**Background**

After floods and storms, a district can be without a mobile network for days. A national civil protection agency wants a tethered hexacopter drone that holds a radio base station in the air until the fixed masts work again. It buys by tender, for many regional crews, who do their own repairs. The ground supply, the winch and the tether exist and are not part of this order.

**Goals**

- Lift 15 kg of payload, made up of the radio modules and their weatherproof housing, to 200 m and stay there for 24 hours.
- Give at least 1.5 times the thrust that hovering needs, for gusts.
- If the ground supply fails, fly on for at least 3 minutes so as to land under control.
- Let a crew replace a damaged arm, propeller or leg in the field with hand tools and no soldering.

**Constraints**

- The tether brings 400 V DC, 15 A and 6 kW, and an optical fibre. It ends in one plug for power and fibre, which fits an M16 × 1.5 socket, and a load grip. Its weight and the winch pull with up to 80 N, which the plug must not carry.
- The radio modules form two stacks, 210 × 105 × 78.5 mm and 210 × 216 × 102.5 mm. They draw 350 W at about 50 V.
- Take-off mass without the tether: 36 kg at most.
- Span over the turning propellers: 2.7 m at most.
- Packed for a van, no item may exceed 1.0 × 0.75 × 0.75 m.
- Outdoor use in rain, from −20 to 45 °C, on unprepared ground.
- 100 aircraft a year. This is a premium product: reliability counts for more than price.

# The design

**What six kilowatts can hold up**

At the mass limit the rotors carry 36 × 9.81 + 80 = 433 N, or 72 N each with six. Ideal hover power is inversely proportional to rotor diameter, so the rotors should fill most of the permitted span. I take 794 mm propellers with the motors 825 mm from the centre. The span is 1,650 + 794 = 2,444 mm, and 31 mm stays between neighbouring discs.

Each motor then needs an estimated 2.45 N m at 2,900 rpm, which is 744 W at the shaft and 17.5 A at 50 V. Six take 5.25 kW; the radio, fans, charger, battery heating and avionics add up to 0.5 kW. With 600 mm propellers the motors alone would want 5.25 × 794/600 = 6.9 kW, more than the tether gives.

Four larger rotors would offer similar disc area, but one dead motor would bring the aircraft down. With six, the opposite motor can be shut off as well. The other four lift 4 × 118 = 472 N and still control tilt, though not heading. That is only 9% over the 433 N load, on estimated thrust, so a landing on four has to be simulated before release.

**Motors that run for a whole day**

The motors drive the propellers directly. A geared motor would be smaller, but its teeth would need lubrication through every 24-hour flight. The stator is rated at 2.5 N m and gives 4 N m at peak, for an estimated 118 N of thrust. That makes 708 N in all, 1.63 times the hover load at 36 kg.

The two bearings stand 23 mm apart. Thrust passes from the propeller screw through the shaft and a retainer to the lower bearing, then into the carrier and four M4 screws. The shaft slides through both inner rings by hand, so a wave washer can preload them and no press force passes the balls.

The motors are open, and rain wets all six at once. Metal shields and varnish alone would let water reach the balls and the coils, so the bearings have rubber contact seals and the windings are cast in epoxy. The epoxy adds about 40 g a motor.

**Arms that come off**

The packed size rules out fixed arms. Folding hinges would add play at the most heavily loaded joint and flex the power leads. I make each arm removable: it slides onto a spigot on the hub, is held by one cross bolt and two clamp screws, and its plug mates as it goes home.

The arm is a carbon tube, 30 mm outside and 27 mm inside. Where it leaves its socket, peak thrust bends it with 118 N × 513 mm = 60.5 N m; over a section modulus of 912 mm³ that is 66 MPa. A closed tube is too stiff to be squeezed onto the spigot, so its root end is slit for 42 mm, inside the socket. The socket, root block and motor mount are machined from 7075 aluminium. The cross bolt sets the arm's angle only roughly, so the crew sets the motor upright before tightening the clamp.

**A flat hub with six roots**

Two 2 mm aluminium plates, 30 mm apart, hold the six root blocks between them. At peak thrust a block passes 118 N × 595 mm = 70 N m, a pair of forces of 70/0.032 = 2.2 kN in the plates. Two 4 mm spring pins per face carry it. Over the 1.4 mm or more of plate that a chamfered pin fills, the bearing stress is 2,200/(2 × 4 × 1.4) = 196 MPa, below the plate's yield of about 275 MPa, even without friction under the screws.

Carbon plates would be stiffer for their mass, but aluminium also takes heat from the distribution board through a thermal pad.

**400 V in a wet airstream**

Running the motors at 400 V would save most of the converter, but the backup battery would then need over a hundred cells in series. Instead, five isolated converter modules of 1,750 W each make 50 V, up to 120 A.

The converter board must stay dry while losing an estimated 265 W. It sits under a printed hood with foam gaskets, and only the heat sink's fins and the top of the output socket stand in the air. Two 60 mm fans blow through them. At half their free flow, 91 m³/h, the air warms by about 9 K.

**Coming down without the tether**

A 12-cell, 10 Ah battery lies above the converter box. A charger holds it at 48.6 V, below the 50 V rail, so it rests in normal hover. Ideal diodes keep its current out of the tether. Full thrust takes 6 × 42 + 7 = 259 A; the converter gives about 115 A within the tether's 6 kW, and the battery the rest. About 0.39 kWh is available at that charge, or 4 minutes at 5.75 kW.

A cold pack gives less, so the battery wears a heated jacket of 4 mm silicone foam, open at both ends. An estimated 40 W holds the pack at 10 °C in air of −20 °C; the jacket gives 50 W and has its own thermostat. Radio, fans, charger and avionics need about 440 W, so it fits within the 0.5 kW. It is fed from the tether only. A pack at −20 °C needs about 50 minutes on the ground to warm up, since the loss grows to 40 of the 50 W, and the flight controller allows no take-off before it reads 10 °C.

**Radio above, tether below**

The tether needs the space underneath, so the radio goes on top, on a 3 mm deck with eight standoffs. The propeller discs begin 428 mm from the centre and the case stays within about 260 mm.

The load grip hangs on an M6 eye bolt, whose pillar leads the pull into the tray; the tether socket hangs separately on a slotted hanger. The eye lies 48 mm off centre, so 80 N tilts the aircraft with 3.8 N m. The front and rear rotors trim that with 2.3 N each.

The legs hold the lowest tip of the tether socket 311 mm above the ground, so the tether can be led off sideways. They splay by 9° to skids 528 mm apart, with foam sleeves for rough ground.

**Leads and fibre**

Two power leads and a signal lead run inside each arm, and a guide keeps them off the screw that pins the motor mount. Every fibre bend has a 12 mm radius, against the fibre's limit of 10 mm. The patch cord is clipped under the box and enters the hub through a grommet.

**Shapes for a hundred a year**

Moulds and casting dies would not pay back at this number.

- Plates and box sheets are laser-cut, so all their features are outlines, holes and simple bends.
- The motors' carriers and bells are turned, then drilled in jigs.
- Hub walls, tees, ducts and the hood are printed in PA12 powder, which allows clamps, bosses and baffles in one piece.
- The radio case is milled from 6061 plate, with upright walls and fins that a cutter can reach.
- Tubes, motor windings, propellers and electronic modules are bought; the two power boards are made for this aircraft.

**Building and repairing it**

The bottom plate comes first, with root blocks, distribution board, avionics and walls. The finished converter box and battery hang below it, then the top plate closes the hub. Landing gear, masts, hatch and radio follow. The arms slide on next, and the propellers go on last, after the rotation check.

An arm changes with three screws and a propeller with one. A leg comes out downward, once the skid is off and its cross bolt and tee clamp are undone. The hatch lies under the payload deck, so work inside the hub means lifting the radio off first. I accept that to keep the radio close to the hub.

**Check against the brief**

- 15 kg payload: to be tested in flight; the deck is laid out for 150 N.
- 200 m for 24 hours: to be tested. At 36 kg the motors run at 2.45 of their rated 2.5 N m, so their heating at 45 °C is the first trial.
- Thrust reserve of 1.5: to be tested; 1.63 calculated at 36 kg.
- 3 minutes without supply: to be tested; 4 calculated, with a warm battery. Three minutes take 5.75 × 3/60 = 0.29 of the 0.39 kWh, and at −20 °C a lithium polymer pack can lose more than the quarter left over. The heated jacket is there to prevent that. Whether it holds 10 °C in a cold wind, and whether the pack stays cool enough inside it during a landing at 45 °C, is part of the test.
- Field repair: met for arms and propellers, with screws, plugs and fresh thread lock. A spare leg has its bolt hole drilled through the socket as it is fitted, so the crew also needs a hand drill; with that, legs meet it too.
- Supply of 6 kW: missed on the estimate. At 36 kg it takes 5.25 + 0.5 + 0.265 = 6.02 kW, and thin air at 45 °C adds about 5% to the motors' share if their figure holds for 15 °C. The frame must become lighter before release; each kilogram less saves about 0.18 kW.
- Tether connections: met; an M16 × 1.5 socket takes power and fibre, and an eye bolt takes the load grip.
- 80 N pull: met at the eye bolt, which is rated for 75 kg, and kept off the plug while the tether hangs plumb. Leaning back by about 10°, the tether would touch the plug's hanger, so a guard or a larger offset has to be worked out; the tray's sag is to be tested.
- Radio stacks: met; the room is 372 mm long for 105 + 216 mm, at least 222 mm wide, 81.5 mm high in front, which leaves 1.5 mm for a thermal pad above and below the stack, and 110 mm behind.
- Radio supply: met on the tether; a fused 50 V outlet gives 7 A. On the battery the voltage starts at 48.6 V and falls, so the radio's run through a landing is to be tested.
- Mass of 36 kg: to be weighed. The estimate is 20 kg of parts, 1 kg of leads and 15 kg of payload, which is 36 kg and leaves nothing in hand, so the lighter frame is needed here too.
- Span of 2.7 m: met, 2.44 m.
- Packed size: met; the body is 897 × 636 × 568 mm, an arm with its motor 615 mm long and the propeller 794 mm.
- Rain, temperature and rough ground: to be tested. The motors are open, which stays the weakest point in long rain, even with sealed bearings and cast windings. The hub isn't sealed either: water can enter by its hatch, cable holes and cooling slots, so its distribution board needs a coating and its units need seals, which aren't in the model yet. The radio case's temperature at 350 W and 45 °C has to be calculated. Still to be measured is whether the seals' drag stays within the 0.05 N m that the motors have in hand at 36 kg, and what it takes from the 6 kW.
- Price: not costed.

design.py (build123d, millimetres) builds the pieces and their assembly, and ends with product, the parts list, where each made piece names the folder of its shop programs. Its other words: bodies: what moves as one, the first standing still; joins: how the copies of a body hold; joints: a tree, each at 0 in the pose drawn; cables: drawn only; order: each copy with the way it comes from, and how far; show: about six seconds of the product at work; carries: the load of its use; yearly: how many are made in a year; spec: the ratings, loads, sizes and flows of such a product; drives: what moves each axis; tools: tool points with their payload; balances: it walks, flies, swims or balances; tolerances: datums, sizes and fits that matter, by piece. Part 1 of 4:

FILE: design.py
"""Tethered hexacopter that carries a mobile radio base station."""
import math
from functools import cache

from build123d import *


# ---------------------------------------------------------------- layout
ROTOR_R = 825  # centre to motor axis
ARM_Z = 687  # floor to arm axis
BEARINGS = [30, 90, 150, 210, 270, 330]  # of the arms, from +x
SENSES = [1, -1, 1, -1, 1, -1]  # 1: anticlockwise from above
BLADE_ANGLES = [124, 176, 57, 119, 179, 62]
PITCH = {2: 0.4, 2.5: 0.45, 3: 0.5, 4: 0.7, 5: 0.8, 6: 1, 8: 1.25, 12: 1.5, 16: 1.5}  # ISO metric threads
CLEAR = {2: 2.4, 3: 3.4, 4: 4.5, 6: 6.6, 8: 9}  # ISO 273 clearance holes
PILOT = 2.3  # for 2.9 tapping screws in PA12
CLINCH_HOLE, STUD_L = 4.2, {3: 10, 4: 16}  # for M3 self-clinching nuts and standoffs; a self-clinching stud's hole has its thread's size
LEAD_IN = 0.5

# ---------------------------------------------------------------- hub
PLATE_T = 2
HUB_GAP = 30
HUB_TIP = 256  # centre to the end of a point
HUB_WAIST = (204, 64)  # corner of the straight flanks
HUB_VALLEY = (102, 160)
TIP_HALF = {"end": 30, "flank": 35, "valley": 37}  # half widths of the points
TIP_R, VALLEY_R = 8, 20
WALL_T, WALL_BOSS_D = 2.5, 9
HATCH_WINDOW, HATCH_SIZE, HATCH_T = (216, 196), (240, 220), 1
HATCH_SCREWS = [(x, y) for x in (-115, 115) for y in (-70, 70)] + [(0, -105), (0, 105)]
STANDOFFS = [(x, y) for x in (-132, 132) for y in (-138, -48, 48, 138)]
FEED_AT, BATTERY_LEADS_AT, SIGNAL_AT, PATCH_AT = (24, 46), (-24, 46), (113, 100), (-122, 100)  # cable ways from below
LEAD_GAP = 17  # between the two poles of a main lead
MAST_CABLE_HOLES = [(-171, -128), (172, -146)]
PAYLOAD_CABLE_HOLES = [(-45, 180), (45, 180)]
GROMMETS = {"feed": (50, 44, 55, 2), "large": (30, 24, 34, 2), "middle": (16, 12, 19, 2), "small": (12, 8, 15, 2)}  # hole, bore, flange, its thickness
GROMMET_LIP = 0.5
HUB_LOW = ARM_Z - HUB_GAP / 2 - PLATE_T
HUB_FLOOR = HUB_LOW + PLATE_T
HUB_TOP = ARM_Z + HUB_GAP / 2 + PLATE_T

# ---------------------------------------------------------------- avionics
DISTRIBUTION_AF, DISTRIBUTION_HOLE_R, BOARD_T, DISTRIBUTION_RISE = 170, 89, 2, 5
DISTRIBUTION_HOLES = [(DISTRIBUTION_HOLE_R * math.cos(math.radians(a)), DISTRIBUTION_HOLE_R * math.sin(math.radians(a))) for a in range(0, 360, 60)]
DISTRIBUTION_TOP = HUB_FLOOR + DISTRIBUTION_RISE + BOARD_T
XT60_PINS_BACK, XT60_PIN_D = 14.6, 2.7
XT60_SIZE, XT60_PLUG_L, XT60_POLES, ARM_SIGNAL_Y = (17, 15.5, 8.4), 9, 7.2, -16  # each arm's power socket; its signal socket lies beside it
MAIN_SOCKETS = [FEED_AT, BATTERY_LEADS_AT]  # they hang under the board
MAIN_SIZE, MAIN_SOCKET_L, MAIN_PLUG_L, MAIN_GRIP_L, MAIN_PIN_HOLE = (35, 17), 26, 24, 12, 8
BOARD_PAD, BOARD_PAD_Y = (96, 26), 18  # it leads the ideal diodes' heat into the bottom plate
HEADERS = {"controller": (-16, -56), "radio": (69, -6), "receiver": (69, 4), "media": (-69, -6), "charger": (-69, 4), "fan 1": (55, -12), "fan 2": (55, -19),
           "sink": (49, -27)}
PAYLOAD_OUTLET_X = 31  # an XT30 that lies flat at the board's rear edge
CONTROLLER_AT, CONTROLLER_SIZE, DAMPER_GRID, DAMPER_H = (-68, -116), (80, 48, 16), (64, 32), 8
UNITS = {  # place, size, spacing of the two screws
    "Telemetry radio": ((136, 0), (60, 36, 14), 44),
    "Command receiver": ((68, 110), (46, 26, 10), 32),
    "Media converter": ((-141, 0), (70, 50, 20), 50),
    "Battery charger": ((-70, 116), (60, 40, 14), 44),
}

# ---------------------------------------------------------------- arms; x runs outward from the hub's point
TUBE_D, TUBE_BORE, TUBE_L = 30, 27, 530
ROOT_L, ROOT_W, ROOT_BORE = 50, 32, 19
ROOT_SCREWS = [(x, y) for x in (-42, -10) for y in (-10, 10)]
ROOT_PINS, ROOT_PIN_D, ROOT_PIN_L = [(x, 0) for x, _ in ROOT_SCREWS[::2]], 4, 6  # they locate the block and carry its shear into both plates
ROOT_WINDOW = (20, 22, 4.5)
SHOULDER_L, SPIGOT_L, SLIDE_PLAY = 12, 50, 0.1
SPIGOT_D = TUBE_BORE - 0.04  # h7 and anodised, in the tube's H7 bore: a play that the clamp can take up
TUBE_SLIT_W, TUBE_SLIT_L = 1.5, 42  # over the socket's jaw, so that the tube can close onto the spigot
ROOT_SOCKET_L, ROOT_PLUG_L = 22, 12  # they mate as the arm slides home
SOCKET_D, SOCKET_L, SOCKET_NOSE_D = 40, 56, 35
RING_D, RING_FROM, RING_TO = 42, 44, 48
EAR_X, EAR_L, EAR_Y, EAR_LOW, EAR_HIGH, EAR_R = 33, 9, 24.5, -17, 3, 3
SOCKET_BORE, SOCKET_SEAT_D, CROSS_CLEAR_L = 29.8, 30.1, 26  # on the block's shoulder; round the bonded tube
JAW_RELIEF_D, JAW_RELIEF_FROM = 30.4, 44  # it keeps the jaw's tip off the end of the tube's slit
CLAMP_Y, SLIT_Z, SLIT_W, SLIT_FROM = 19.5, -9, 1, 13
LUG_Y, LUG_LOW, LUG_R = 18, -21.5, 4
CROSS_X, CROSS_Z, CROSS_D = 6, -14.5, 4.2
BLEND_R = 6.5

# ---------------------------------------------------------------- motor mounts; origin on the motor's axis
MOUNT_R, MOUNT_H, MOUNT_FACE = 25, 35, -22
SLEEVE_D, SLEEVE_END, GLUE_GAP = 34, -78, 0.1
TUBE_END = HUB_TIP + SHOULDER_L + TUBE_L - ROTOR_R
MOUNT_POCKET, MOUNT_POCKET_R, MOUNT_FLOOR, MOUNT_WAY_D = 34, 4.5, 5, 22
PIN_X, PIN_SEAT, PIN_HOLE, PIN_SEAT_D = -70, 16.5, 3.2, 6
GUIDE_L, GUIDE_WALL, GUIDE_BOSS_D = 12, 1.2, 7  # it keeps the leads off the pin screw
MOTOR_GRID, MOTOR_PILOT_D = 25, 28  # four M4 on 25 x 25
ESC_SIZE, ESC_X, ESC_SINK_H, ESC_EAR_T = (84, 35, 19.5), -50, 6.5, 2
ESC_EARS_X, ESC_EAR_Y, ESC_TOP = (-86, 0), 21, -27
BRACKET_T, SADDLE_X = 3, -92
PHASES, PHASE_D, PHASE_Z, PHASE_PITCH = {"red": -1, "blue": 0, "black": 1}, 3.5, -36, 6.5  # the motor's leads run one above the other
CONNECTOR_X, CONNECTOR_D, CONNECTOR_L, BULLET_L = -82, 6, 50, 18

# ---------------------------------------------------------------- motors; z = 0 on the mount
CAN_D, CAN_BORE, CAN_LOW, CAN_HIGH = 91.6, 88.6, 5.5, 31
CARRIER_D, CARRIER_FLANGE, CARRIER_RIM = 88, 2.5, 5
COLUMN_D, COLUMN_H, COLUMN_WAY_D, COLUMN_STEP, COLUMN_PLAY = 56, 30, 21, 0.8, 0.05
MOAT_D, MOAT_FLOOR = (30, 52), 12  # a ring of air between the stator's seat and the upper bearing
VENT_D, VENT_R, VENTS, RIM_HOLES, RIM_HOLE_D, RIM_HOLE_Z, RIM_HOLE_L = 11, 35, 6, 12, 2, 3, 2.5
STATOR_D, STATOR_LOW, STATOR_H, SLOTS, COIL_END = 83, 9, 18, 36, 3.5  # the coils' ends with their cover of epoxy
MAGNET_BORE, POLES = 84, 42
BEARING_BORE, BEARING_D, BEARING_W, BEARING_LOW, SEAT_PLAY = 12, 24, 6, 1, 0.03  # 6901-2RS, held by retaining compound
JOURNAL_D = BEARING_BORE - 0.01  # it slides through both inner rings by hand, so that the wave washer can preload them
WAVE_H, WAVE_D, WAVE_PRESS, COLLAR_D, RETAINER_D, RETAINER_T = 0.8, 15.6, 0.15, 18, 16, 2
BELL_UNDER, BELL_SHOULDER, BELL_TOP, BELL_HUB_D, BELL_LIP, BELL_PRESS = 37, 40, 44, 34, 3, 0.03
BELL_GROOVES, BELL_GROOVE_W, BELL_EDGE_R = (32.5, 35), 1, 3
PROP_PILOT_D, PROP_PILOT_L, DRIVE_PIN_R, DRIVE_PIN_L = 10, 10, 11, 12
PROP_HUB_D, PROP_HUB_H, PROP_WASHER_D, PROP_WASHER_H = 36, 12, 27, 8.5
BLADE = [  # radius; leading edge y, z; trailing edge y, z; thickness
    (8, 14, 0, -14, 0, 10), (24, 16, 1.5, -16, -1, 10), (45, 17, 7, -21, -4.5, 8.5), (75, 21, 13, -33, -11, 7.5),
    (110, 23, 14, -40, -12, 7), (160, 24, 11, -39, -7.5, 6), (220, 23, 7, -34, -4.5, 5), (290, 20, 4, -26, -3, 4),
    (350, 15, 1.5, -19, -2.7, 3), (382, 11, 0.5, -16, -2.5, 2), (397, 5, -0.3, -13, -2.2, 1.5),
]

# ---------------------------------------------------------------- landing gear
SKID_X, SKID_L, SLEEVE_OD, SLEEVE_L, MIDDLE_SLEEVE_L, SKID_HALF = 264, 630, 40, 150, 220, 318
SKID_Z, SLEEVE_BORE = SLEEVE_OD / 2, 15
LEG_Y, LEG_D, LEG_WALL, LEG_L, SPLAY = 146, 20, 1, 638, 9
RAIL_D, RAIL_WALL = 16, 1  # skids and braces
BRACE_Z, CROSS_BRACE_Y = 430, 92
TEE_WALL, TEE_L, TEE_WEB, TEE_SLIT, TEE_PLAY, TEE_FLOOR = 2.5, 30, 9, 2, 0.2, 1.5
LEG_SOCKET_D, LEG_SOCKET_L, LEG_FLANGE, LEG_FLANGE_T, LEG_GRID = 26, 52, (46, 36), 8, (34, 14)
LEG_PLAY, LEG_BOLT_DROP, LEG_BOLT_SEAT, LEG_BOLT_SEAT_D = 0.1, 30, 12, 8  # a cross bolt holds each leg in its socket
TEE_SEAT = RAIL_D / 2 + TEE_FLOOR
LEG_TOP_X = SKID_X - (HUB_LOW - SKID_Z) * math.tan(math.radians(SPLAY))
BRACE_X = SKID_X - (BRACE_Z - SKID_Z) * math.tan(math.radians(SPLAY))
LEG_SEAT = round((HUB_LOW - SKID_Z) / math.cos(math.radians(SPLAY)) - TEE_SEAT - LEG_L, 2)
SIDE_BRACE_L = 2 * (LEG_Y - LEG_D / 2 - TEE_FLOOR)
CROSS_BRACE_L = round(2 * (BRACE_X - TEE_SEAT), 1)

# ---------------------------------------------------------------- battery tray and converter box
TRAY_WIDE, TRAY_LONG = (320, 250), (256, 344)
POST_L, POST_D, STAY_D = 90, 12, 7
TRAY_POSTS = [(x, y) for x in (-142, 142) for y in (-115, 115)]
TRAY_STAYS = [(x, y) for x in (-20, 20) for y in (-165, 165)]
TRAY_TOP = HUB_LOW - POST_L
BATTERY_Y, BATTERY_SIZE, PAD_SIZE, PAD_X = -10, (230, 76, 68), (40, 76, 5), 80
JACKET_T, JACKET_SLOT = 4, (37, 46)  # a heated jacket round the battery, with a slot for the battery's leads
JACKET_SIZE = BATTERY_SIZE[0] - 4, BATTERY_SIZE[1] + 2 * JACKET_T, BATTERY_SIZE[2] + 2 * JACKET_T
FENCE_FROM, FENCE_H, FENCE_WALL, FENCE_PLAY, FENCE_EAR_T = 85, 22, 2.5, 0.5, 3  # a fence round each end of the battery
FENCE_STUDS = [(95, j * (JACKET_SIZE[1] / 2 + 7.5)) for j in (-1, 1)]
STRAPS_Y, STRAP_W, STRAP_T, STRAP_SLOT_X = (BATTERY_Y - 13, BATTERY_Y + 13), 16, 1.2, 146
MAIN_LEAD_D, BACKUP_OUT_X, TETHER_LEAD_D = 8, -90, 9.5
BOX_W, BOX_H, SHEET_T, BEND_R = 264, 72, 1.5, 1.5
BOX_L = 314
BOX_TOP = TRAY_TOP - PLATE_T
BOX_LOW = BOX_TOP - BOX_H
BOX_FLOOR = BOX_LOW + SHEET_T
TUB_L = BOX_L - 2 * SHEET_T
TAB_W, TAB_H, TAB_RELIEF = 16, 12, 2
CORNER_BAR, CORNER_LOW, PANEL_SCREWS_Z = 10, 3, (7, 66)
CORNER_X, CORNER_Y = BOX_W / 2 - SHEET_T - CORNER_BAR / 2, TUB_L / 2 - CORNER_BAR / 2
PILLAR_D, PILLAR_L = 8, BOX_H - 2 * SHEET_T
HANGER_GRID = (22, 42)
PILLARS = [(i * HANGER_GRID[0] / 2, j * HANGER_GRID[1] / 2) for i in (-1, 1) for j in (-1, 1)] + [(x, y) for x in (-112, 112) for y in (-136, 149)]
EYE_AT, ANCHOR_D = (0, -48), 14  # the tether's load grip hangs plumb on an eye bolt, in front of the socket
EYE_THREAD_L, EYE_COLLAR_D, EYE_COLLAR_H, EYE_OUTER, EYE_INNER = 13, 20, 6, 36, 20
FAN_X, FAN_Z, GRILLE_D, GRILLE_PITCH, GRILLE_RINGS = 53, 34, 3.5, 7, 4
OUTLET_SLOTS, OUTLET_PITCH, OUTLET_SLOT = 26, 8, (48, 4)  # in the rear panel
FAN_S, FAN_T, FAN_P, FAN_HOLE, FAN_FLANGE, FAN_BORE, FAN_HUB, FAN_BLADES = 60, 25, 50, 4.3, 4, 57, 31, 7
DUCT_L, DUCT_BORE = 12, 58  # it sets each fan back, so that the hub doesn't blank the grille
CONVERTER_Y, CONVERTER_SIZE, CONVERTER_POST_L = 85, (230, 96), 8
CONVERTER_TOP = BOX_LOW + CONVERTER_POST_L + BOARD_T
SINK_HOLES = [(x, y) for x in (-75, 75) for y in (-22, 22)]
CONVERTER_HOLES = SINK_HOLES + [(x, y) for x in (-109, 109) for y in (-42, 42)]
MODULE_SIZE, MODULES_X, SINK_RISE = (22.8, 63.34, 7.26), (-50, -25, 0, 25, 50), 8  # bus converters in the 6123 package
MODULE_BODY_L, MODULE_PIN_ROWS = 60, 61.82  # its leads stand at the two short ends
MODULE_INPUTS = [(-8.25, 1.52), (-4.13, 1.02), (-1.38, 1.02), (1.38, 1.02), (8.25, 1.52)]  # place and hole: plus, three signals, minus
MODULE_OUTPUTS = [(x, 2.03) for x in (-8.25, -2.75, 2.75, 8.25)]  # plus and minus in turn
SINK_W, SINK_L, SINK_BASE, SINK_H, SINK_FIN, SINK_FIN_L, SINK_PITCH, SINK_FINS = 160, 84, 4, 51, 0.5, 70, 2.5, 51
FIN_FIELD = (SINK_FINS - 1) * SINK_PITCH + SINK_FIN + 1.5, SINK_FIN_L + 1.5  # the opening that the fins pass
HOOD_ROOM, HOOD_WALL, HOOD_FOOT, WING_FROM, WING_TO_X = (244, 104), 2, 4, -26, -72  # a hood keeps the board dry, and only the fins stand in the air
GASKET_T, GASKET_SQUEEZED, BAFFLE_GAP, LEAD_NOTCH = 3, 2, 0.5, (8, 4)
HOOD_CEILING = CONVERTER_TOP + SINK_RISE + SINK_BASE + GASKET_SQUEEZED - BOX_FLOOR
HOOD_SCREWS = [(-97, -36), (-45, 23), (40, 23), (110, 23), (-95, 147), (20, 147), (95, 147)]
INLET_AT, INLET_GAP, OUTLET_AT = (-91, -40), 9.52, (98, 15)  # terminal and feed socket of the converter board
FEED_WAY = OUTLET_AT[0], CONVERTER_Y + OUTLET_AT[1]  # the feed lead's plug passes lid and tray here
GLAND_AT, GLAND_HOLE, DRAINS = (-98, 0), 16.2, [(-80, 24), (-70, -100), (70, -100), (90, -10)]  # the first drain vents the hood
EARTH_AT, EARTH_NUT_H, TOOTHED_T = (-114, -18), 3.2, 0.5
RING_SIZE, BARREL_SIZE, RING_SLEEVE = (8.5, 4.3, 0.8), (4, 7, 4.8), (4.9, 7.8, 10.5)  # ring terminal: outside, hole, thickness; diameter, start, length
HANGER_W, HANGER_GAP, HANGER_L, HANGER_FLANGE, HANGER_T, HANGER_BEND_R = 35, 20, 181, 29, 3, 4
HANGER_BLOCK_H, HANGER_SCREW_X = 10, 12.5
HANGER_SLOTS_X, HANGER_SLOT_W, HANGER_SLOTS = (-10.5, 0, 10.5), 6.5, [(153, 30), (98, 22), (50, 50)]  # drop of the middle, length
HANGER_HOLES = (116, 126)  # drop
FIBRE_AT, FIBRE_TURN, FIBRE_RISE = (188, -84), -25, 20  # the coupler's middle, its bearing and its height over the box's underside
FIBRE_ARM, FIBRE_FOOT = (12, 5), (7, 28, 12)
FIBRE_FOOT_Y = round(FIBRE_AT[1] + (BOX_W / 2 - FIBRE_AT[0]) * math.tan(math.radians(FIBRE_TURN)))
FIBRE_BRACKET_SCREWS = [(FIBRE_FOOT_Y + j * 10, FIBRE_RISE - FIBRE_FOOT[2] / 2) for j in (-1, 1)]  # y and height
COUPLER_SIZE, COUPLER_SCREWS, SC_GRIP_L, SC_BOOT_L = (26, 13, 11), 14, 22, 12  # an SC plug stands 34 out of its coupler
FIBRE_BEND = 12  # the radius of every bend in the optical fibres; ITU-T G.657.A1 allows 10
CORD_Y, CORD_CLIPS_X, CORD_DROP = 60, (80, -110), 3.5  # the patch cord is clipped under the box

# ---------------------------------------------------------------- masts and antennas
MAST_ON_POINT, THIRD_MAST, FOOT_TURNS = (240, 23), (199, -74), (75, 15, 15)
FOOT_D, FOOT_T, FOOT_SCREW_R, FOOT_STUD, STUD_RELIEF_D, STUD_RELIEF_W = 20, 3, 7.5, 6, 4.6, 1.5
MAST_SOCKET_D, MAST_SOCKET_H, ROD_D, LONG_ROD_L, SHORT_ROD_L = 11, 18, 4, 160, 150
GRUB_Z, GRUB_L, GRUB_TURN = 10, 4, 60  # a set screw holds each rod, so that the masts pull out for transport
MAST_PLATE_D, MAST_PLATE_T, MAST_BOSS_D, MAST_BOSS_H = 32, 3, 8, 8
DISC_AT, DISC_D, DISC_H = (222, -108), 105, 14
WHIP_AT, WHIP_SIZE, ROD_ANTENNA_AT, ROD_ANTENNA_SIZE, ANTENNA_STUD = (190, -32), (9, 174), (196, 80), (23, 218), 10
WHIP_TIP = 12, 30
COMMAND_ANTENNA_AT, COMMAND_ANTENNA_SIZE = (60, 194), (9, 150)

# ---------------------------------------------------------------- payload; z = 0 at the case's seam
DECK_SIZE, DECK_T, DECK_RISE, PAYLOAD_RISE = (276, 296), 3, 20, 30
DECK_SLOTS = [(x, y) for x in (-123, 123) for y in (-93, 0, 93)]
DECK_TOP = HUB_TOP + DECK_RISE + DECK_T
CASE_Y = 7
BASE_W, BASE_L, BASE_H, LIP_L, LIP_H, BASE_LUG_H = 247, 412, 54, 414, 5, 16
BASE_FINS, BASE_FIN_PITCH, BASE_FIN_T, BASE_FIN_H, SHORT_FINS, SHORT_FIN_H = 21, 12.2, 2.2, 16, 4, 7
BASE_ROOM, BASE_ROOM_H, ROOM_R = (232, 398), 35, 10
PAYLOAD_BOLTS = [(i * 8.5 * BASE_FIN_PITCH, y) for i in (-1, 1) for y in (-130, 120)]
SEAM_Z = DECK_TOP + PAYLOAD_RISE + BASE_H
TOP_L, TOP_H, TOP_FLANGE_H, TOP_FINS, TOP_FIN_PITCH, TOP_FIN_T, TOP_FIN_R = BASE_L, 86, 6, 20, 12.5, 3.5, 6
TOP_W = (TOP_FINS - 1) * TOP_FIN_PITCH + TOP_FIN_T
FIN_FLOOR, FIN_WALL_Y, FIN_BOSSES = 50, -177, [(-37.5, -168), (37.5, -168)]
BEAD_D, BEAD_BLEND_R, BEADS_Y = 5.2, 4.2, [(-150, -100), (-125,)]  # on even and on odd fins
TOP_ROOM_Y, TOP_ROOM_H, HIGH_ROOM_FROM, WINDOW_W, WINDOW_Y = (-173, 199), 46.5, -60, 222, (-40, 192)
BOSS_X, BOSS_D, RIB_W, RIB_BLEND_R, RIB_H, SIDE_TAB_X = 132, 13, 5, 3.5, 3.5, 138
END_BOLTS_X, END_BOLT_Y, SIDE_BOLTS_Y, GUIDE_PIN_X, CASE_LUG_R, CASE_BLEND_R = (-114.5, 0, 114.5), 213, (-100, 6, 112, 188), 98, 9, 5.5
CASE_BOLTS = [(x, j * END_BOLT_Y) for x in END_BOLTS_X for j in (-1, 1)] + [(i * BOSS_X, y) for i in (-1, 1) for y in SIDE_BOLTS_Y]
GUIDE_PINS, GUIDE_SEAT, GUIDE_HOLE = [(i * GUIDE_PIN_X, -END_BOLT_Y) for i in (-1, 1)], 7.97, 8.2
COVER_SEAT, COVER_RIM_H, COVER_T, COVER_RIBS, COVER_RIB_PITCH, COVER_RIB_W, COVER_RIB_H, SCALLOP_D = 75, 9, 2.5, 17, 13, 3, 1.5, 9
HIGH_ROOM_H = COVER_SEAT - COVER_RIM_H - 2
COVER_HALF = [(127, 206), (127, -34), (110, -75), (84, -75), (68, -61)]
COVER_SCREWS = [*[(x, -28 + 57 * k) for x in (-121, 121) for k in range(5)], *[(40 * k, 200) for k in range(-2, 3)],
                *[(42 * k, -53) for k in (-1, 0, 1)], *[(i * x, y) for i in (-1, 1) for x, y in ((80, -64), (100, -68))]]
CORD_D, GROOVE_W, GROOVE_H, GROOVE_OUT = 2, 2.5, 1.5, 4
TOP_BOSSES, TOP_BOSS_Z, BASE_BOSSES, BASE_BOSS_Z = (-119, -33, 59, 159), 30, (-123, -20, 159), (-46, -27)
SIDE_TAB_Y, REAR_TAB_Y, SIDE_TAB_T, SIDE_TAB_BEVEL, BASE_TAB_TOP, TOP_TAB_Z = -176, 200, 3, 7, -29, (34, 54)
EARTH_HOLES, FRONT_RIB, MIDDLE_FIN_BACK = [(-117, -20), (-117, -34)], (-106, 6, 9, -34), 25  # the rib's place, width, reach and lower end
FRONT_POSTS, REAR_POSTS = [(x, y) for x in (-95, 95) for y in (-155, -70)], [(x, y) for x in (-95, 95) for y in (-22, 174)]
INNER_BOSS_D, INNER_BOSS_H, INNER_RISE, CARD_W = 10, 10, 30, 210
RADIO_PAD, PAD_GAP = (160, 95, 2), 1.5  # each hot unit presses a pad on the case
BULKHEADS, BULKHEAD_Z, BULKHEAD_L = {"Power bulkhead": -45, "Ethernet bulkhead": 35, "Antenna bulkhead": 60}, -18, 30
END_WALL = (BASE_L - BASE_ROOM[1]) / 2
CARD_Z = INNER_BOSS_H - BASE_ROOM_H
UPPER_Z = CARD_Z + BOARD_T + INNER_RISE

UP, DOWN = (Align.CENTER, Align.CENTER, Align.MIN), (Align.CENTER, Align.CENTER, Align.MAX)
X, Y, Z = Vector(1, 0, 0), Vector(0, 1, 0), Vector(0, 0, 1)


# ================================================================ helpers
def turned(point, angle):
    """A point of the plan, turned about the centre."""
    v = Vector(*point).rotate(Axis.Z, angle)
    return v.X, v.Y


def around(radius, count, first=0):
    return [turned((radius, 0), first + 360 * k / count) for k in range(count)]


def grid(size, centre=(0, 0)):
    return [(centre[0] + i * size[0] / 2, centre[1] + j * size[1] / 2) for i in (-1, 1) for j in (-1, 1)]


def facing(at, z, y=None):
    """A place whose z (and y) point the given ways."""
    return Plane(at, z_dir=z).location if y is None else Plane(at, x_dir=Vector(y).cross(Vector(z)), z_dir=z).location


def over(points, z):
    return [Pos(x, y, z) for x, y in points]


def under(points, z):
    return [Pos(x, y, z) * Rot(180, 0, 0) for x, y in points]


def drill(places, d, depth):
    with Locations(*places):
        Cylinder(d / 2, depth, align=DOWN, mode=Mode.SUBTRACT)


def core_d(d):
    return round(d - PITCH[d], 1)


def tap(places, d, depth):
    """Blind threads: the core hole runs two pitches further."""
    drill(places, d, depth)
    drill(places, core_d(d), depth + 2 * PITCH[d])


def pierce(points, d):
    with Locations(*points):
        Circle(d / 2, mode=Mode.SUBTRACT)


def inside_corners(sketch):
    """The re-entrant corners of a sketch, where a cutter leaves its radius."""
    def covered(face, v):
        return sum(face.is_inside(Vector(v) + Vector(*p)) for p in around(0.2, 24, 7))
    return [v for face in sketch.faces() for v in face.vertices() if covered(face, v) > 13]


def spun(profile, axis="Z"):
    """A half section (radius, height) to revolve about Z or X."""
    with BuildSketch(Plane.XZ) as section:
        Polygon(*(profile if axis == "Z" else [(h, r) for r, h in profile]), align=None)
    face = section.sketch.faces()[0]
    return face if face.normal_at().Y < 0 else -face


def tube(d, bore, length):
    with BuildPart() as piece:
        Cylinder(d / 2, length, align=UP)
        if bore:
            Cylinder(bore / 2, length, align=UP, mode=Mode.SUBTRACT)
    return piece.part


# ================================================================ hub
def on_point(bearing, x, y):
    return turned((HUB_TIP + x, y), bearing)


def mirrored(points):
    """Points of the first quadrant in all four."""
    return [(i * x, j * y) for x, y in points for i in (-1, 1) for j in (-1, 1)]


DIAGONAL_WALL_SCREWS = [on_point(30, -5, 30), (HUB_VALLEY[0] - 1, HUB_VALLEY[1] - 4), on_point(90, -6, -24)]
FLANK_WALL_SCREWS = [on_point(30, -5, -29), (HUB_WAIST[0] - 4.5, 0), on_point(330, -5, 29)]
WALL_SCREWS = mirrored(DIAGONAL_WALL_SCREWS) + [(i * x, y) for x, y in FLANK_WALL_SCREWS for i in (-1, 1)]
ALL_ROOT_SCREWS = [on_point(b, x, y) for b in BEARINGS for x, y in ROOT_SCREWS]
ALL_ROOT_PINS = [on_point(b, x, y) for b in BEARINGS for x, y in ROOT_PINS]
LEG_SCREWS = [p for centre in mirrored([(LEG_TOP_X, LEG_Y)]) for p in grid(LEG_GRID, centre)]
MASTS = [turned(MAST_ON_POINT, 210), turned((MAST_ON_POINT[0], -MAST_ON_POINT[1]), 330), THIRD_MAST]
FOOT_SCREWS = [(x + u, y + v) for (x, y), turn in zip(MASTS, FOOT_TURNS) for u, v in around(FOOT_SCREW_R, 4, turn)]
DAMPERS = grid(DAMPER_GRID, CONTROLLER_AT)
UNIT_SCREWS = [(x + i * gap / 2, y) for (x, y), _, gap in UNITS.values() for i in (-1, 1)]


@cache
def hub_outline():
    tips = [on_point(30, 0, -TIP_HALF["flank"]), on_point(30, 0, TIP_HALF["valley"])]
    quarter = [HUB_WAIST, *tips, HUB_VALLEY, (TIP_HALF["end"], HUB_TIP)]
    half = quarter + [(-x, y) for x, y in quarter[::-1]]
    with BuildSketch() as outline:
        Polygon(*half, *[(-x, -y) for x, y in half], align=None)
        points = outline.vertices().filter_by(lambda v: Vector(v).length > HUB_TIP)
        fillet(outline.vertices().filter_by(lambda v: Vector(v).length < HUB_TIP), VALLEY_R)
        fillet(outline.vertices().filter_by(lambda v: any((Vector(v) - Vector(p)).length < 0.01 for p in points)), TIP_R)
    return outline.sketch


def make_top_plate():
    with BuildPart() as plate:
        with BuildSketch():
            add(hub_outline())
            RectangleRounded(*HATCH_WINDOW, 30, mode=Mode.SUBTRACT)
            pierce(ALL_ROOT_SCREWS + STANDOFFS, CLEAR[4])
            pierce(ALL_ROOT_PINS, ROOT_PIN_D)
            pierce(WALL_SCREWS, CLEAR[3])
            pierce(MAST_CABLE_HOLES, GROMMETS["small"][0])
            pierce(PAYLOAD_CABLE_HOLES, GROMMETS["middle"][0])
            pierce(HATCH_SCREWS, CLINCH_HOLE)
            pierce(FOOT_SCREWS, 2)  # tapped
        extrude(amount=PLATE_T)
    return plate.part


def make_bottom_plate():
    with BuildPart() as plate:
        with BuildSketch():
            add(hub_outline())
            pierce(ALL_ROOT_SCREWS + STANDOFFS + LEG_SCREWS + TRAY_POSTS + TRAY_STAYS, CLEAR[4])
            pierce(WALL_SCREWS + DISTRIBUTION_HOLES + DAMPERS + UNIT_SCREWS, CLEAR[3])
            pierce(ALL_ROOT_PINS, ROOT_PIN_D)
            pierce([WHIP_AT, ROD_ANTENNA_AT, COMMAND_ANTENNA_AT], CLEAR[6])
            with Locations(*MAIN_SOCKETS):
                RectangleRounded(MAIN_SIZE[0] + 3, MAIN_SIZE[1] + 3, 3, mode=Mode.SUBTRACT)
            pierce([SIGNAL_AT], GROMMETS["middle"][0])
            pierce([PATCH_AT], GROMMETS["large"][0])
            with Locations((0, -28)):  # cooling air for the board
                with GridLocations(18, 0, 5, 1):
                    SlotOverall(44, 8, rotation=90, mode=Mode.SUBTRACT)
        extrude(amount=PLATE_T)
    return plate.part


def make_hatch():
    with BuildPart() as hatch:
        with BuildSketch():
            RectangleRounded(*HATCH_SIZE, 20)
            pierce(HATCH_SCREWS, CLEAR[3])
        extrude(amount=HATCH_T)
    return hatch.part


def hub_wall(screws, first, last):
    """The hub's rim between the root blocks at two bearings, about its middle height."""
    with BuildPart() as wall:
        with BuildSketch():
            add(hub_outline())
            add(offset(hub_outline(), -WALL_T, mode=Mode.PRIVATE), mode=Mode.SUBTRACT)
            with Locations(*screws):
                Circle(WALL_BOSS_D / 2)
            add(hub_outline(), mode=Mode.INTERSECT)
            gap = ROOT_W / 2 + 0.3
            apex = turned((gap / math.sin(math.radians(30)), 0), (first + last) / 2)
            Polygon(apex, turned((2 * HUB_TIP, gap), first), turned((2 * HUB_TIP, -gap), last), align=None, mode=Mode.INTERSECT)
            pierce(screws, PILOT)
        extrude(amount=HUB_GAP / 2, both=True)
    return wall.part


def make_diagonal_wall():
    return hub_wall(DIAGONAL_WALL_SCREWS, 30, 90)


def make_flank_wall():
    return hub_wall(FLANK_WALL_SCREWS, -30, 30)


def make_distribution_board():
    with BuildPart() as board:
        with BuildSketch():
            RegularPolygon(DISTRIBUTION_AF / 2, 6, major_radius=False)
            pierce(DISTRIBUTION_HOLES, 3.2)
            pierce([turned((DISTRIBUTION_AF / 2 - XT60_PINS_BACK, j * XT60_POLES / 2), b) for b in BEARINGS for j in (-1, 1)], XT60_PIN_D)
            pierce([(x + i * LEAD_GAP / 2, y) for x, y in MAIN_SOCKETS for i in (-1, 1)], MAIN_PIN_HOLE)
        extrude(amount=BOARD_T)
    return board.part


def make_board_pad():
    with BuildPart() as pad:
        Box(*BOARD_PAD, DISTRIBUTION_RISE, align=UP)
    return pad.part


def boxed_unit(size, holes):
    """A bought electronic unit with M3 threads in its underside."""
    with BuildPart() as unit:
        Box(*size, align=UP)
        fillet(unit.edges().filter_by(Axis.Z), 4)
        chamfer(unit.edges().group_by(Axis.Z)[-1], 1)
        drill(under(holes, 0), 3, 6)
    return unit.part


def make_flight_controller():
    return boxed_unit(CONTROLLER_SIZE, grid(DAMPER_GRID))


def make_hub_unit(name):
    _, size, gap = UNITS[name]
    return boxed_unit(size, [(-gap / 2, 0), (gap / 2, 0)])


def xt60_key(grip=0):
    """The keyed section of an XT60 plug, which is larger than its socket by the grip."""
    with BuildSketch(Plane.YZ) as key:
        with Locations((0, XT60_SIZE[2] / 2)):
            Rectangle(XT60_SIZE[1] - 2 + grip, XT60_SIZE[2] - 2 + grip)
        chamfer(key.vertices().group_by(Axis.X)[0], 2)
    return key.sketch


def make_power_socket():
    with BuildPart() as socket:
        Box(*XT60_SIZE, align=(Align.MAX, Align.CENTER, Align.MIN))
        extrude(xt60_key(), amount=8, dir=-X, mode=Mode.SUBTRACT)
    return socket.part


def make_power_plug():
    with BuildPart() as plug:
        Box(XT60_PLUG_L, *XT60_SIZE[1:], align=(Align.MIN, Align.CENTER, Align.MIN))
        extrude(xt60_key(0.04), amount=7.5, dir=-X)
    return plug.part


def make_root_socket():
    """Bonded in the spigot; its mouth lies at x = 0."""
    with BuildPart() as socket:
        with Locations(facing((0, 0, 0), X)):
            Cylinder((ROOT_BORE - GLUE_GAP) / 2, ROOT_SOCKET_L, align=DOWN)
        extrude(Pos(0, 0, -XT60_SIZE[2] / 2) * xt60_key(), amount=8, dir=-X, mode=Mode.SUBTRACT)
    return socket.part


def make_root_plug():
    """Bonded in the arm's tube, as deep as the spigot reaches."""
    with BuildPart() as plug:
        with Locations(facing((0, 0, 0), X)):
            Cylinder((TUBE_BORE - GLUE_GAP) / 2, ROOT_PLUG_L, align=UP)
        extrude(Pos(0, 0, -XT60_SIZE[2] / 2) * xt60_key(0.04), amount=7.5, dir=-X)
    return plug.part


def main_key(grip=0):
    """The keyed section of a main plug, which is larger than its socket by the grip."""
    with BuildSketch() as key:
        Rectangle(MAIN_SIZE[0] - 3 + grip, MAIN_SIZE[1] - 3 + grip)
        chamfer(key.vertices().group_by(Axis.X)[0], 3)
    return key.sketch


def make_main_socket():
    with BuildPart() as socket:
        Box(*MAIN_SIZE, MAIN_SOCKET_L, align=UP)
        fillet(socket.edges().filter_by(Axis.Z), 2)
        extrude(main_key(), amount=MAIN_GRIP_L + 0.5, dir=Z, mode=Mode.SUBTRACT)
        with Locations(*over([(-LEAD_GAP / 2, 0), (LEAD_GAP / 2, 0)], MAIN_SOCKET_L)):
            Cylinder(MAIN_PIN_HOLE / 2 - 0.15, BOARD_T + 1, align=UP)
    return socket.part


def make_main_plug():
    with BuildPart() as plug:
        Box(*MAIN_SIZE, MAIN_PLUG_L, align=DOWN)
        fillet(plug.edges().filter_by(Axis.Z), 2)
        extrude(main_key(0.04), amount=MAIN_GRIP_L, dir=Z)
    return plug.part


def make_damper():
    with BuildPart() as damper:
        Cylinder(4, DAMPER_H, align=UP)
        with Locations((0, 0, DAMPER_H)):
            Cylinder(1.5, 4, align=UP)
        drill(under([(0, 0)], 0), 3, 5)
    return damper.part


# ================================================================ arms
def make_root_block():
    bore, shoulder, spigot, end = ROOT_BORE / 2, (SOCKET_BORE - SLIDE_PLAY) / 2, SPIGOT_D / 2, SHOULDER_L + SPIGOT_L
    with BuildPart() as block:
        Box(ROOT_L, ROOT_W, HUB_GAP, align=(Align.MAX, Align.CENTER, Align.CENTER))
        revolve(spun([(0, 0), (shoulder, 0), (shoulder, SHOULDER_L - LEAD_IN), (shoulder - LEAD_IN, SHOULDER_L), (spigot, SHOULDER_L),
                      (spigot, end - 1), (spigot - 1, end), (0, end)], "X"), Axis.X)
        drill([facing((end, 0, 0), X)], 2 * bore, end + ROOT_L)
        with BuildSketch():
            with Locations(((ROOT_SCREWS[0][0] + ROOT_SCREWS[-1][0]) / 2, 0)):
                RectangleRounded(*ROOT_WINDOW)
        extrude(amount=HUB_GAP / 2, both=True, mode=Mode.SUBTRACT)
        with Locations((CROSS_X, 0, CROSS_Z + CROSS_D / 2)):  # groove for the cross bolt
            Box(CROSS_D, ROOT_W, CROSS_D, align=DOWN, mode=Mode.SUBTRACT)
        drill(over(ROOT_PINS, HUB_GAP / 2), ROOT_PIN_D, HUB_GAP)
        tap(over(ROOT_SCREWS, HUB_GAP / 2) + under(ROOT_SCREWS, -HUB_GAP / 2), 4, 7.2)
    return block.part


def make_arm_socket():
    body, ring, nose, bore, seat, relief = SOCKET_D / 2, RING_D / 2, SOCKET_NOSE_D / 2, SOCKET_BORE / 2, SOCKET_SEAT_D / 2, JAW_RELIEF_D / 2
    with BuildPart() as socket:
        with BuildSketch(Plane.YZ) as lug:
            with Locations((0, LUG_LOW)):
                Rectangle(2 * LUG_Y, -LUG_LOW, align=(Align.CENTER, Align.MIN))
            fillet(lug.vertices().group_by(Axis.Y)[0], LUG_R)
            Circle(body)
            fillet(inside_corners(lug.sketch_local), BLEND_R)
        extrude(amount=SHOULDER_L)
        with BuildSketch(Plane.YZ.offset(SHOULDER_L)):
            Circle(body)
        extrude(amount=EAR_X - EAR_L / 2 - SHOULDER_L)
        with BuildSketch(Plane.YZ.offset(EAR_X - EAR_L / 2)) as ears:
            Polygon((-EAR_Y, EAR_LOW), (EAR_Y, EAR_LOW), (EAR_Y, EAR_HIGH), (12, 13), (-12, 13), (-EAR_Y, EAR_HIGH), align=None)
            Circle(body)
            fillet(inside_corners(ears.sketch_local), BLEND_R)
        extrude(amount=EAR_L)
        revolve(spun([(0, EAR_X + EAR_L / 2), (body, EAR_X + EAR_L / 2), (body, RING_FROM), (ring, RING_FROM), (ring, RING_TO - LEAD_IN), (ring - LEAD_IN, RING_TO),
                      (nose, RING_TO), (nose, SOCKET_L - 1), (nose - 1, SOCKET_L), (0, SOCKET_L)], "X"), Axis.X)
        with BuildSketch():  # rounds the ears
            with Locations((EAR_X, 0)):
                Rectangle(EAR_L, 2 * EAR_Y + 2)
                RectangleRounded(EAR_L, 2 * EAR_Y, EAR_R, mode=Mode.SUBTRACT)
        extrude(amount=body, both=True, mode=Mode.SUBTRACT)
        revolve(spun([(0, 0), (bore + LEAD_IN, 0), (bore, LEAD_IN), (bore, SHOULDER_L - 1), (seat, SHOULDER_L), (seat, JAW_RELIEF_FROM - 1),
                      (relief, JAW_RELIEF_FROM), (relief, SOCKET_L - LEAD_IN), (relief + LEAD_IN, SOCKET_L), (0, SOCKET_L)], "X"), Axis.X, mode=Mode.SUBTRACT)
        screws = under([(EAR_X, -CLAMP_Y), (EAR_X, CLAMP_Y)], EAR_LOW)
        drill(screws, CLEAR[4], SLIT_Z - EAR_LOW)
        tap(screws, 4, 17.2)
        with Locations((SLIT_FROM, 0, SLIT_Z)):
            Box(SOCKET_L, 3 * EAR_Y, SLIT_W, align=(Align.MIN, Align.CENTER, Align.CENTER), mode=Mode.SUBTRACT)
        cross = [facing((CROSS_X, LUG_Y, CROSS_Z), Y)]
        drill(cross, CROSS_D, CROSS_CLEAR_L)
        drill(cross, 4, 2 * LUG_Y)
    return socket.part


def make_arm_tube():
    """Socket and motor mount are bonded on in one jig, on a mandrel, with the slit down and free of glue; the pin's hole is then drilled through the mount."""
    with BuildPart() as arm:
        add(tube(TUBE_D, TUBE_BORE, TUBE_L))
        chamfer(arm.edges().group_by(Axis.Z)[0].sort_by(SortBy.RADIUS)[0], LEAD_IN)
        drill([facing((TUBE_D / 2, 0, TUBE_L - TUBE_END + PIN_X), X)], PIN_HOLE, TUBE_D)
        with BuildSketch(Plane.YZ):
            SlotOverall(2 * TUBE_SLIT_L, TUBE_SLIT_W, rotation=90)
        extrude(amount=TUBE_D, mode=Mode.SUBTRACT)
    return arm.part


def make_lead_guide():
    """A ring in the tube's bore with a sleeve round the pin screw; the leads pass on both sides."""
    outer = TUBE_BORE / 2 - GLUE_GAP
    with BuildPart() as guide:
        Cylinder(GUIDE_BOSS_D / 2, TUBE_BORE)
        with BuildSketch(Plane.YZ):
            Circle(outer)
        extrude(amount=GUIDE_L / 2, both=True, mode=Mode.INTERSECT)
        with BuildSketch(Plane.YZ):
            Circle(outer)
            Circle(outer - GUIDE_WALL, mode=Mode.SUBTRACT)
        extrude(amount=GUIDE_L / 2, both=True)
        drill(over([(0, 0)], TUBE_BORE / 2), CLEAR[3], TUBE_BORE)
    return guide.part


def make_motor_mount():
    half, bore = MOUNT_H / 2, TUBE_D / 2 + GLUE_GAP
    with BuildPart() as mount:
        with BuildSketch() as plan:
            corner = Vector(MOUNT_FACE, half)
            touch = turned((MOUNT_R, 0), math.degrees(math.atan2(corner.Y, corner.X) - math.acos(MOUNT_R / corner.length)))
            with BuildLine():
                Polyline(touch, corner, (MOUNT_FACE, -half), (touch[0], -touch[1]))
                ThreePointArc((touch[0], -touch[1]), (MOUNT_R, 0), touch)
            make_face()
        extrude(amount=half, both=True)
        with BuildSketch(Plane.YZ.offset(SLEEVE_END)):
            Circle(SLEEVE_D / 2)
        extrude(amount=MOUNT_FACE - SLEEVE_END)
        revolve(spun([(0, SLEEVE_END), (bore + LEAD_IN, SLEEVE_END), (bore, SLEEVE_END + LEAD_IN), (bore, TUBE_END), (MOUNT_WAY_D / 2, TUBE_END),
                      (MOUNT_WAY_D / 2, -MOUNT_POCKET / 2), (0, -MOUNT_POCKET / 2)], "X"), Axis.X, mode=Mode.SUBTRACT)
        with BuildSketch(Plane.XY.offset(-half)):
            RectangleRounded(MOUNT_POCKET, MOUNT_POCKET, MOUNT_POCKET_R)
        extrude(amount=MOUNT_H - MOUNT_FLOOR, mode=Mode.SUBTRACT)
        drill(over([(0, 0)], half), MOTOR_PILOT_D, MOUNT_FLOOR)
        drill(over(grid((MOTOR_GRID, MOTOR_GRID)), half), CLEAR[4], MOUNT_FLOOR)
        drill(over([(PIN_X, 0)], half), PIN_SEAT_D, half - PIN_SEAT)
        drill(over([(PIN_X, 0)], half), PIN_HOLE, MOUNT_H)
        tap(under([(ESC_EARS_X[1], -ESC_EAR_Y), (ESC_EARS_X[1], ESC_EAR_Y)], -half), 3, 9.5)
    return mount.part


def make_controller_bracket():
    outer, deck = ESC_EARS_X[1], ESC_TOP + BRACKET_T
    ears = [(x, y) for x in ESC_EARS_X for y in (-ESC_EAR_Y, ESC_EAR_Y)]
    with BuildPart() as bracket:
        with BuildSketch(Plane.XY.offset(ESC_TOP)):
            with Locations((ESC_X - 2, 0)):
                RectangleRounded(ESC_SIZE[0] + 6, ESC_SIZE[1] + 3, 3)
            with Locations(*[(outer - 6, y) for y in (-ESC_EAR_Y, ESC_EAR_Y)]):
                SlotCenterToCenter(12, 8)
            with Locations(*ears[:2]):
                Circle(4)
            with Locations((ESC_X + 10, 0)):  # lets the wash reach the controller
                RectangleRounded(40, 24, 5, mode=Mode.SUBTRACT)
        extrude(amount=BRACKET_T)
        with Locations(*over(ears, deck)):
            Cylinder(3.8, -MOUNT_H / 2 - deck, align=UP)
        with Locations((PIN_X, 0, deck)):
            Cylinder(5, -SLEEVE_D / 2 - deck, align=UP)
        with Locations((SADDLE_X, 0, deck)):
            Box(8, 24, -deck - 11, align=UP)
        drill([facing((SLEEVE_END - 1, 0, 0), X, Y)], TUBE_D + 0.2, 30)
        drill(under(ears[:2], ESC_TOP), PILOT, 12)
        drill(under(ears[2:], ESC_TOP), CLEAR[3], 12)
        drill(under([(PIN_X, 0)], ESC_TOP), 4, 12)  # for a heat-set insert
    return bracket.part


def make_speed_controller():
    length, width, height = ESC_SIZE
    ears = [(x, y) for x in ESC_EARS_X for y in (-ESC_EAR_Y, ESC_EAR_Y)]
    with BuildPart() as case:
        with BuildSketch(Plane.XY.offset(ESC_TOP)):
            with Locations((ESC_X, 0)):
                RectangleRounded(length, width, 2)
        extrude(amount=ESC_SINK_H - height)
        with BuildSketch(Plane.XY.offset(ESC_TOP)):
            for x, y in ears:
                SlotCenterPoint((min(x, (x + ESC_X + length / 2 - 3) / 2), y * 0.85), (x, y), 7)
            pierce(ears, CLEAR[3])
        extrude(amount=-ESC_EAR_T)
    return case.part


def make_controller_sink():
    length, width, height = ESC_SIZE
    with BuildPart() as sink:
        with Locations((ESC_X, 0, ESC_TOP - height)):
            Box(length, width, ESC_SINK_H, align=UP)
            with GridLocations(0, 4.5, 1, 7):
                Box(length, 2.5, 3.5, align=UP, mode=Mode.SUBTRACT)
    return sink.part

def make_phase_connector():
    """A bullet plug and its socket, each in a shrunk sleeve."""
    outer, bore, half = CONNECTOR_D / 2, PHASE_D / 2, CONNECTOR_L / 2
    with BuildPart() as connector:
        revolve(spun([(0, 0), (bore + 0.4, 0), (outer, 3), (outer, half - 0.5), (outer - 0.5, half), (outer, half + 0.5), (outer, CONNECTOR_L - 3),
                      (bore + 0.4, CONNECTOR_L), (0, CONNECTOR_L)]), Axis.Z)
        drill(under([(0, 0)], 0) + over([(0, 0)], CONNECTOR_L), PHASE_D, half - BULLET_L / 2)
    return connector.part


# ================================================================ motors
def make_stator_carrier():
    rim, column, seat, way, pilot = CARRIER_D / 2, COLUMN_D / 2, (BEARING_D + SEAT_PLAY) / 2, COLUMN_WAY_D / 2, MOTOR_PILOT_D / 2 - 0.025
    with BuildPart() as carrier:
        revolve(spun([(seat + 0.3, -2), (pilot - 0.3, -2), (pilot, -1.7), (pilot, 0), (rim - 1, 0), (rim, 1), (rim, CARRIER_RIM), (rim - 2, CARRIER_RIM),
                      (rim - 2, CARRIER_FLANGE), (column + COLUMN_STEP, CARRIER_FLANGE), (column + COLUMN_STEP, STATOR_LOW), (column - COLUMN_PLAY / 2, STATOR_LOW),
                      (column - COLUMN_PLAY / 2, COLUMN_H - LEAD_IN), (column - LEAD_IN, COLUMN_H), (seat + 0.3, COLUMN_H), (seat, COLUMN_H - 0.3),
                      (seat, COLUMN_H - BEARING_W), (way, COLUMN_H - BEARING_W), (way, BEARING_LOW + BEARING_W), (seat, BEARING_LOW + BEARING_W), (seat, -1.7)]), Axis.Z)
        with BuildSketch(Plane.XY.offset(MOAT_FLOOR)):
            Circle(MOAT_D[1] / 2)
            Circle(MOAT_D[0] / 2, mode=Mode.SUBTRACT)
        extrude(amount=COLUMN_H - MOAT_FLOOR, mode=Mode.SUBTRACT)
        drill(over(around(VENT_R, VENTS), CARRIER_FLANGE), VENT_D, CARRIER_FLANGE)
        drill([facing((x, y, RIM_HOLE_Z), (x, y, 0)) for x, y in around(rim, RIM_HOLES)], RIM_HOLE_D, RIM_HOLE_L)  # drains
        tap(under(grid((MOTOR_GRID, MOTOR_GRID)), 0), 4, 8.2)
    return carrier.part


def make_stator_core():
    with BuildPart() as core:
        with BuildSketch(Plane.XY.offset(STATOR_LOW)):
            Circle(STATOR_D / 2)
            Circle(STATOR_D / 2 - 1.2, mode=Mode.SUBTRACT)
            with PolarLocations(STATOR_D / 2, SLOTS, 180 / SLOTS):
                Rectangle(4, 1.6, mode=Mode.SUBTRACT)  # slot openings
            with PolarLocations(35, SLOTS):
                Rectangle(11.5, 2.4)  # teeth
            Circle(30.5)
            Circle(COLUMN_D / 2, mode=Mode.SUBTRACT)
        extrude(amount=STATOR_H)
    return core.part


def make_winding():
    """The coils are cast in epoxy, which fills the slots between the teeth."""
    with BuildPart() as winding:
        with BuildSketch(Plane.XY.offset(STATOR_LOW - COIL_END)):
            Circle(STATOR_D / 2 - 1.3)
            Circle(30.6, mode=Mode.SUBTRACT)
        extrude(amount=STATOR_H + 2 * COIL_END)
        with Locations((0, 0, STATOR_LOW + STATOR_H / 2)):
            with PolarLocations(35, SLOTS):
                Box(11.5, 2.4, STATOR_H, mode=Mode.SUBTRACT)
        revolve(spun([(29, STATOR_LOW - COIL_END), (33, STATOR_LOW - COIL_END), (33, STATOR_LOW - 1), (29, STATOR_LOW - 1)]), Axis.Z)  # links between the coils
    return winding.part


def make_magnet_ring():
    with BuildPart() as ring:
        with BuildSketch(Plane.XY.offset(CAN_LOW)):
            Circle(CAN_D / 2)
            Circle(CAN_BORE / 2, mode=Mode.SUBTRACT)
        extrude(amount=CAN_HIGH - CAN_LOW)
        with Locations((0, 0, STATOR_LOW)):
            with PolarLocations(MAGNET_BORE / 2, POLES):
                Box(3, 5, STATOR_H, align=(Align.MIN, Align.CENTER, Align.MIN))
    return ring.part


def make_bell():
    rim, lip, bore, inside = CAN_D / 2, CAN_BORE / 2 - 0.025, (BEARING_BORE - BELL_PRESS) / 2, MAGNET_BORE / 2
    with BuildPart() as bell:
        with BuildSketch(Plane.XZ) as section:
            Polygon((bore + 0.3, BELL_UNDER), (inside, BELL_UNDER), (inside, CAN_HIGH - BELL_LIP), (lip - 0.3, CAN_HIGH - BELL_LIP), (lip, CAN_HIGH - BELL_LIP + 0.3),
                    (lip, CAN_HIGH), (rim, CAN_HIGH), (rim, BELL_SHOULDER), (BELL_HUB_D / 2, BELL_TOP - 1), (BELL_HUB_D / 2, BELL_TOP), (bore, BELL_TOP),
                    (bore, BELL_UNDER + 0.3), align=None)
            fillet(section.vertices().group_by(Axis.X)[-1].sort_by(Axis.Y)[-1], BELL_EDGE_R)
            with Locations(*[(rim, z) for z in BELL_GROOVES]):
                Rectangle(BELL_GROOVE_W, BELL_GROOVE_W, align=(Align.CENTER, Align.MIN), mode=Mode.SUBTRACT)
        revolve(axis=Axis.Z)
        drill(over(around(DRIVE_PIN_R, 2), BELL_TOP), 3, BELL_TOP - BELL_UNDER)
    return bell.part


def make_shaft():
    journal, seat, collar, pilot, top = JOURNAL_D / 2, BEARING_BORE / 2, COLLAR_D / 2, PROP_PILOT_D / 2 - 0.025, BELL_TOP + PROP_PILOT_L
    with BuildPart() as shaft:
        revolve(spun([(0, BEARING_LOW), (journal - LEAD_IN, BEARING_LOW), (journal, BEARING_LOW + LEAD_IN), (journal, COLUMN_H + WAVE_H), (collar, COLUMN_H + WAVE_H),
                      (collar, BELL_UNDER), (seat, BELL_UNDER), (seat, BELL_TOP - 1), (seat - LEAD_IN, BELL_TOP - LEAD_IN), (pilot, BELL_TOP - LEAD_IN),
                      (pilot, top - LEAD_IN), (pilot - LEAD_IN, top), (0, top)]), Axis.Z)
        tap(over([(0, 0)], top), 6, 11.5)
        tap(under([(0, 0)], BEARING_LOW), 4, 7.5)
    return shaft.part


def make_retainer():
    return tube(RETAINER_D, CLEAR[4], RETAINER_T)


def make_propeller_washer():
    outer, bore = PROP_WASHER_D / 2, CLEAR[6] / 2
    with BuildPart() as washer:
        revolve(spun([(bore, 0), (outer, 0), (outer, PROP_WASHER_H - LEAD_IN), (outer - LEAD_IN, PROP_WASHER_H), (bore, PROP_WASHER_H)]), Axis.Z)
    return washer.part


def aerofoil(radius, lead_y, lead_z, trail_y, trail_z, thick, sense):
    """A blade's section: an oval at the root that turns into a cambered foil."""
    lead, trail = Vector(radius, sense * lead_y, lead_z), Vector(radius, sense * trail_y, trail_z)
    chord, foil = trail - lead, min(max((radius - 24) / 50, 0), 1)
    up = chord.cross(X).normalized() * sense

    def skin(k):
        s = (1 + math.cos(math.pi * k / 8)) / 2
        oval = math.sqrt(s * (1 - s))
        half = thick * ((1 - foil) * oval + foil * 1.3 * math.sqrt(s) * (1 - s)) + 0.3 * s
        return lead + chord * s + up * (foil * 0.16 * chord.length * s * (1 - s) + (half if k < 8 else -half))

    points = [skin(k) for k in range(17)]
    round_it = Edge.make_spline(points)
    nose = round_it.param_at_point(points[8])
    return Face(Wire([round_it.trim(0, nose), round_it.trim(nose, 1), Edge.make_line(points[-1], points[0])]))


def propeller(sense):
    with BuildPart() as blade:
        loft([aerofoil(*row, sense) for row in BLADE])
    with BuildPart() as prop:
        Cylinder(PROP_HUB_D / 2, PROP_HUB_H)
        with PolarLocations(0, 2):
            add(blade.part)
        drill(over([(0, 0)], PROP_HUB_H / 2), PROP_PILOT_D, PROP_HUB_H)
        drill(under(around(DRIVE_PIN_R, 2), -PROP_HUB_H / 2), 3.1, 6)
    return prop.part


def make_anticlockwise_propeller():
    return propeller(1)


def make_clockwise_propeller():
    return propeller(-1)


def make_inner_ring():  # a 6901-2RS as its two rings, without the rubber seals between them
    return tube(15.8, BEARING_BORE, BEARING_W)


def make_outer_ring():
    return tube(BEARING_D, 16.4, BEARING_W)


def make_wave_washer():
    def crest(radius):
        wave = (WAVE_H - 0.2) / 2 + WAVE_PRESS
        return Edge.make_spline([(*turned((radius, 0), a), wave + wave * math.cos(math.radians(3 * a))) for a in range(0, 360, 10)], periodic=True)

    with BuildPart() as washer:
        extrude(Face.make_surface_from_curves(crest(BEARING_BORE / 2 + 0.1), crest(WAVE_D / 2)), amount=0.2, dir=(0, 0, 1))
    return washer.part


# ================================================================ landing gear
def make_leg_socket():
    """z runs up the leg; the flange's top face lies level under the hub."""
    level, bore = Plane.XY.rotated((0, SPLAY, 0)), (LEG_D + LEG_PLAY) / 2
    with BuildPart() as socket:
        with BuildSketch(level):
            RectangleRounded(*LEG_FLANGE, 6)
        extrude(amount=-2 * LEG_FLANGE_T)
        split(bisect_by=Plane.XY.offset(-LEG_FLANGE_T), keep=Keep.TOP)
        revolve(spun([(0, -LEG_FLANGE_T), (0, -LEG_SEAT), (bore, -LEG_SEAT), (bore, LEAD_IN - LEG_SOCKET_L), (bore + LEAD_IN, -LEG_SOCKET_L),
                      (LEG_SOCKET_D / 2, -LEG_SOCKET_L), (LEG_SOCKET_D / 2, -LEG_FLANGE_T)]), Axis.Z)
        drill([level.location * Pos(x, y, 0) for x, y in grid(LEG_GRID)], 4, 12)
        sides = [facing((0, j * LEG_SOCKET_D / 2, -LEG_BOLT_DROP), j * Y) for j in (-1, 1)]
        drill(sides, LEG_BOLT_SEAT_D, LEG_SOCKET_D / 2 - LEG_BOLT_SEAT)
        drill(sides[:1], PIN_HOLE, LEG_SOCKET_D)
    return socket.part


def tee_screw(run, branch):
    return branch / 2 + TEE_WALL + 4, run / 2 + TEE_WALL + 4
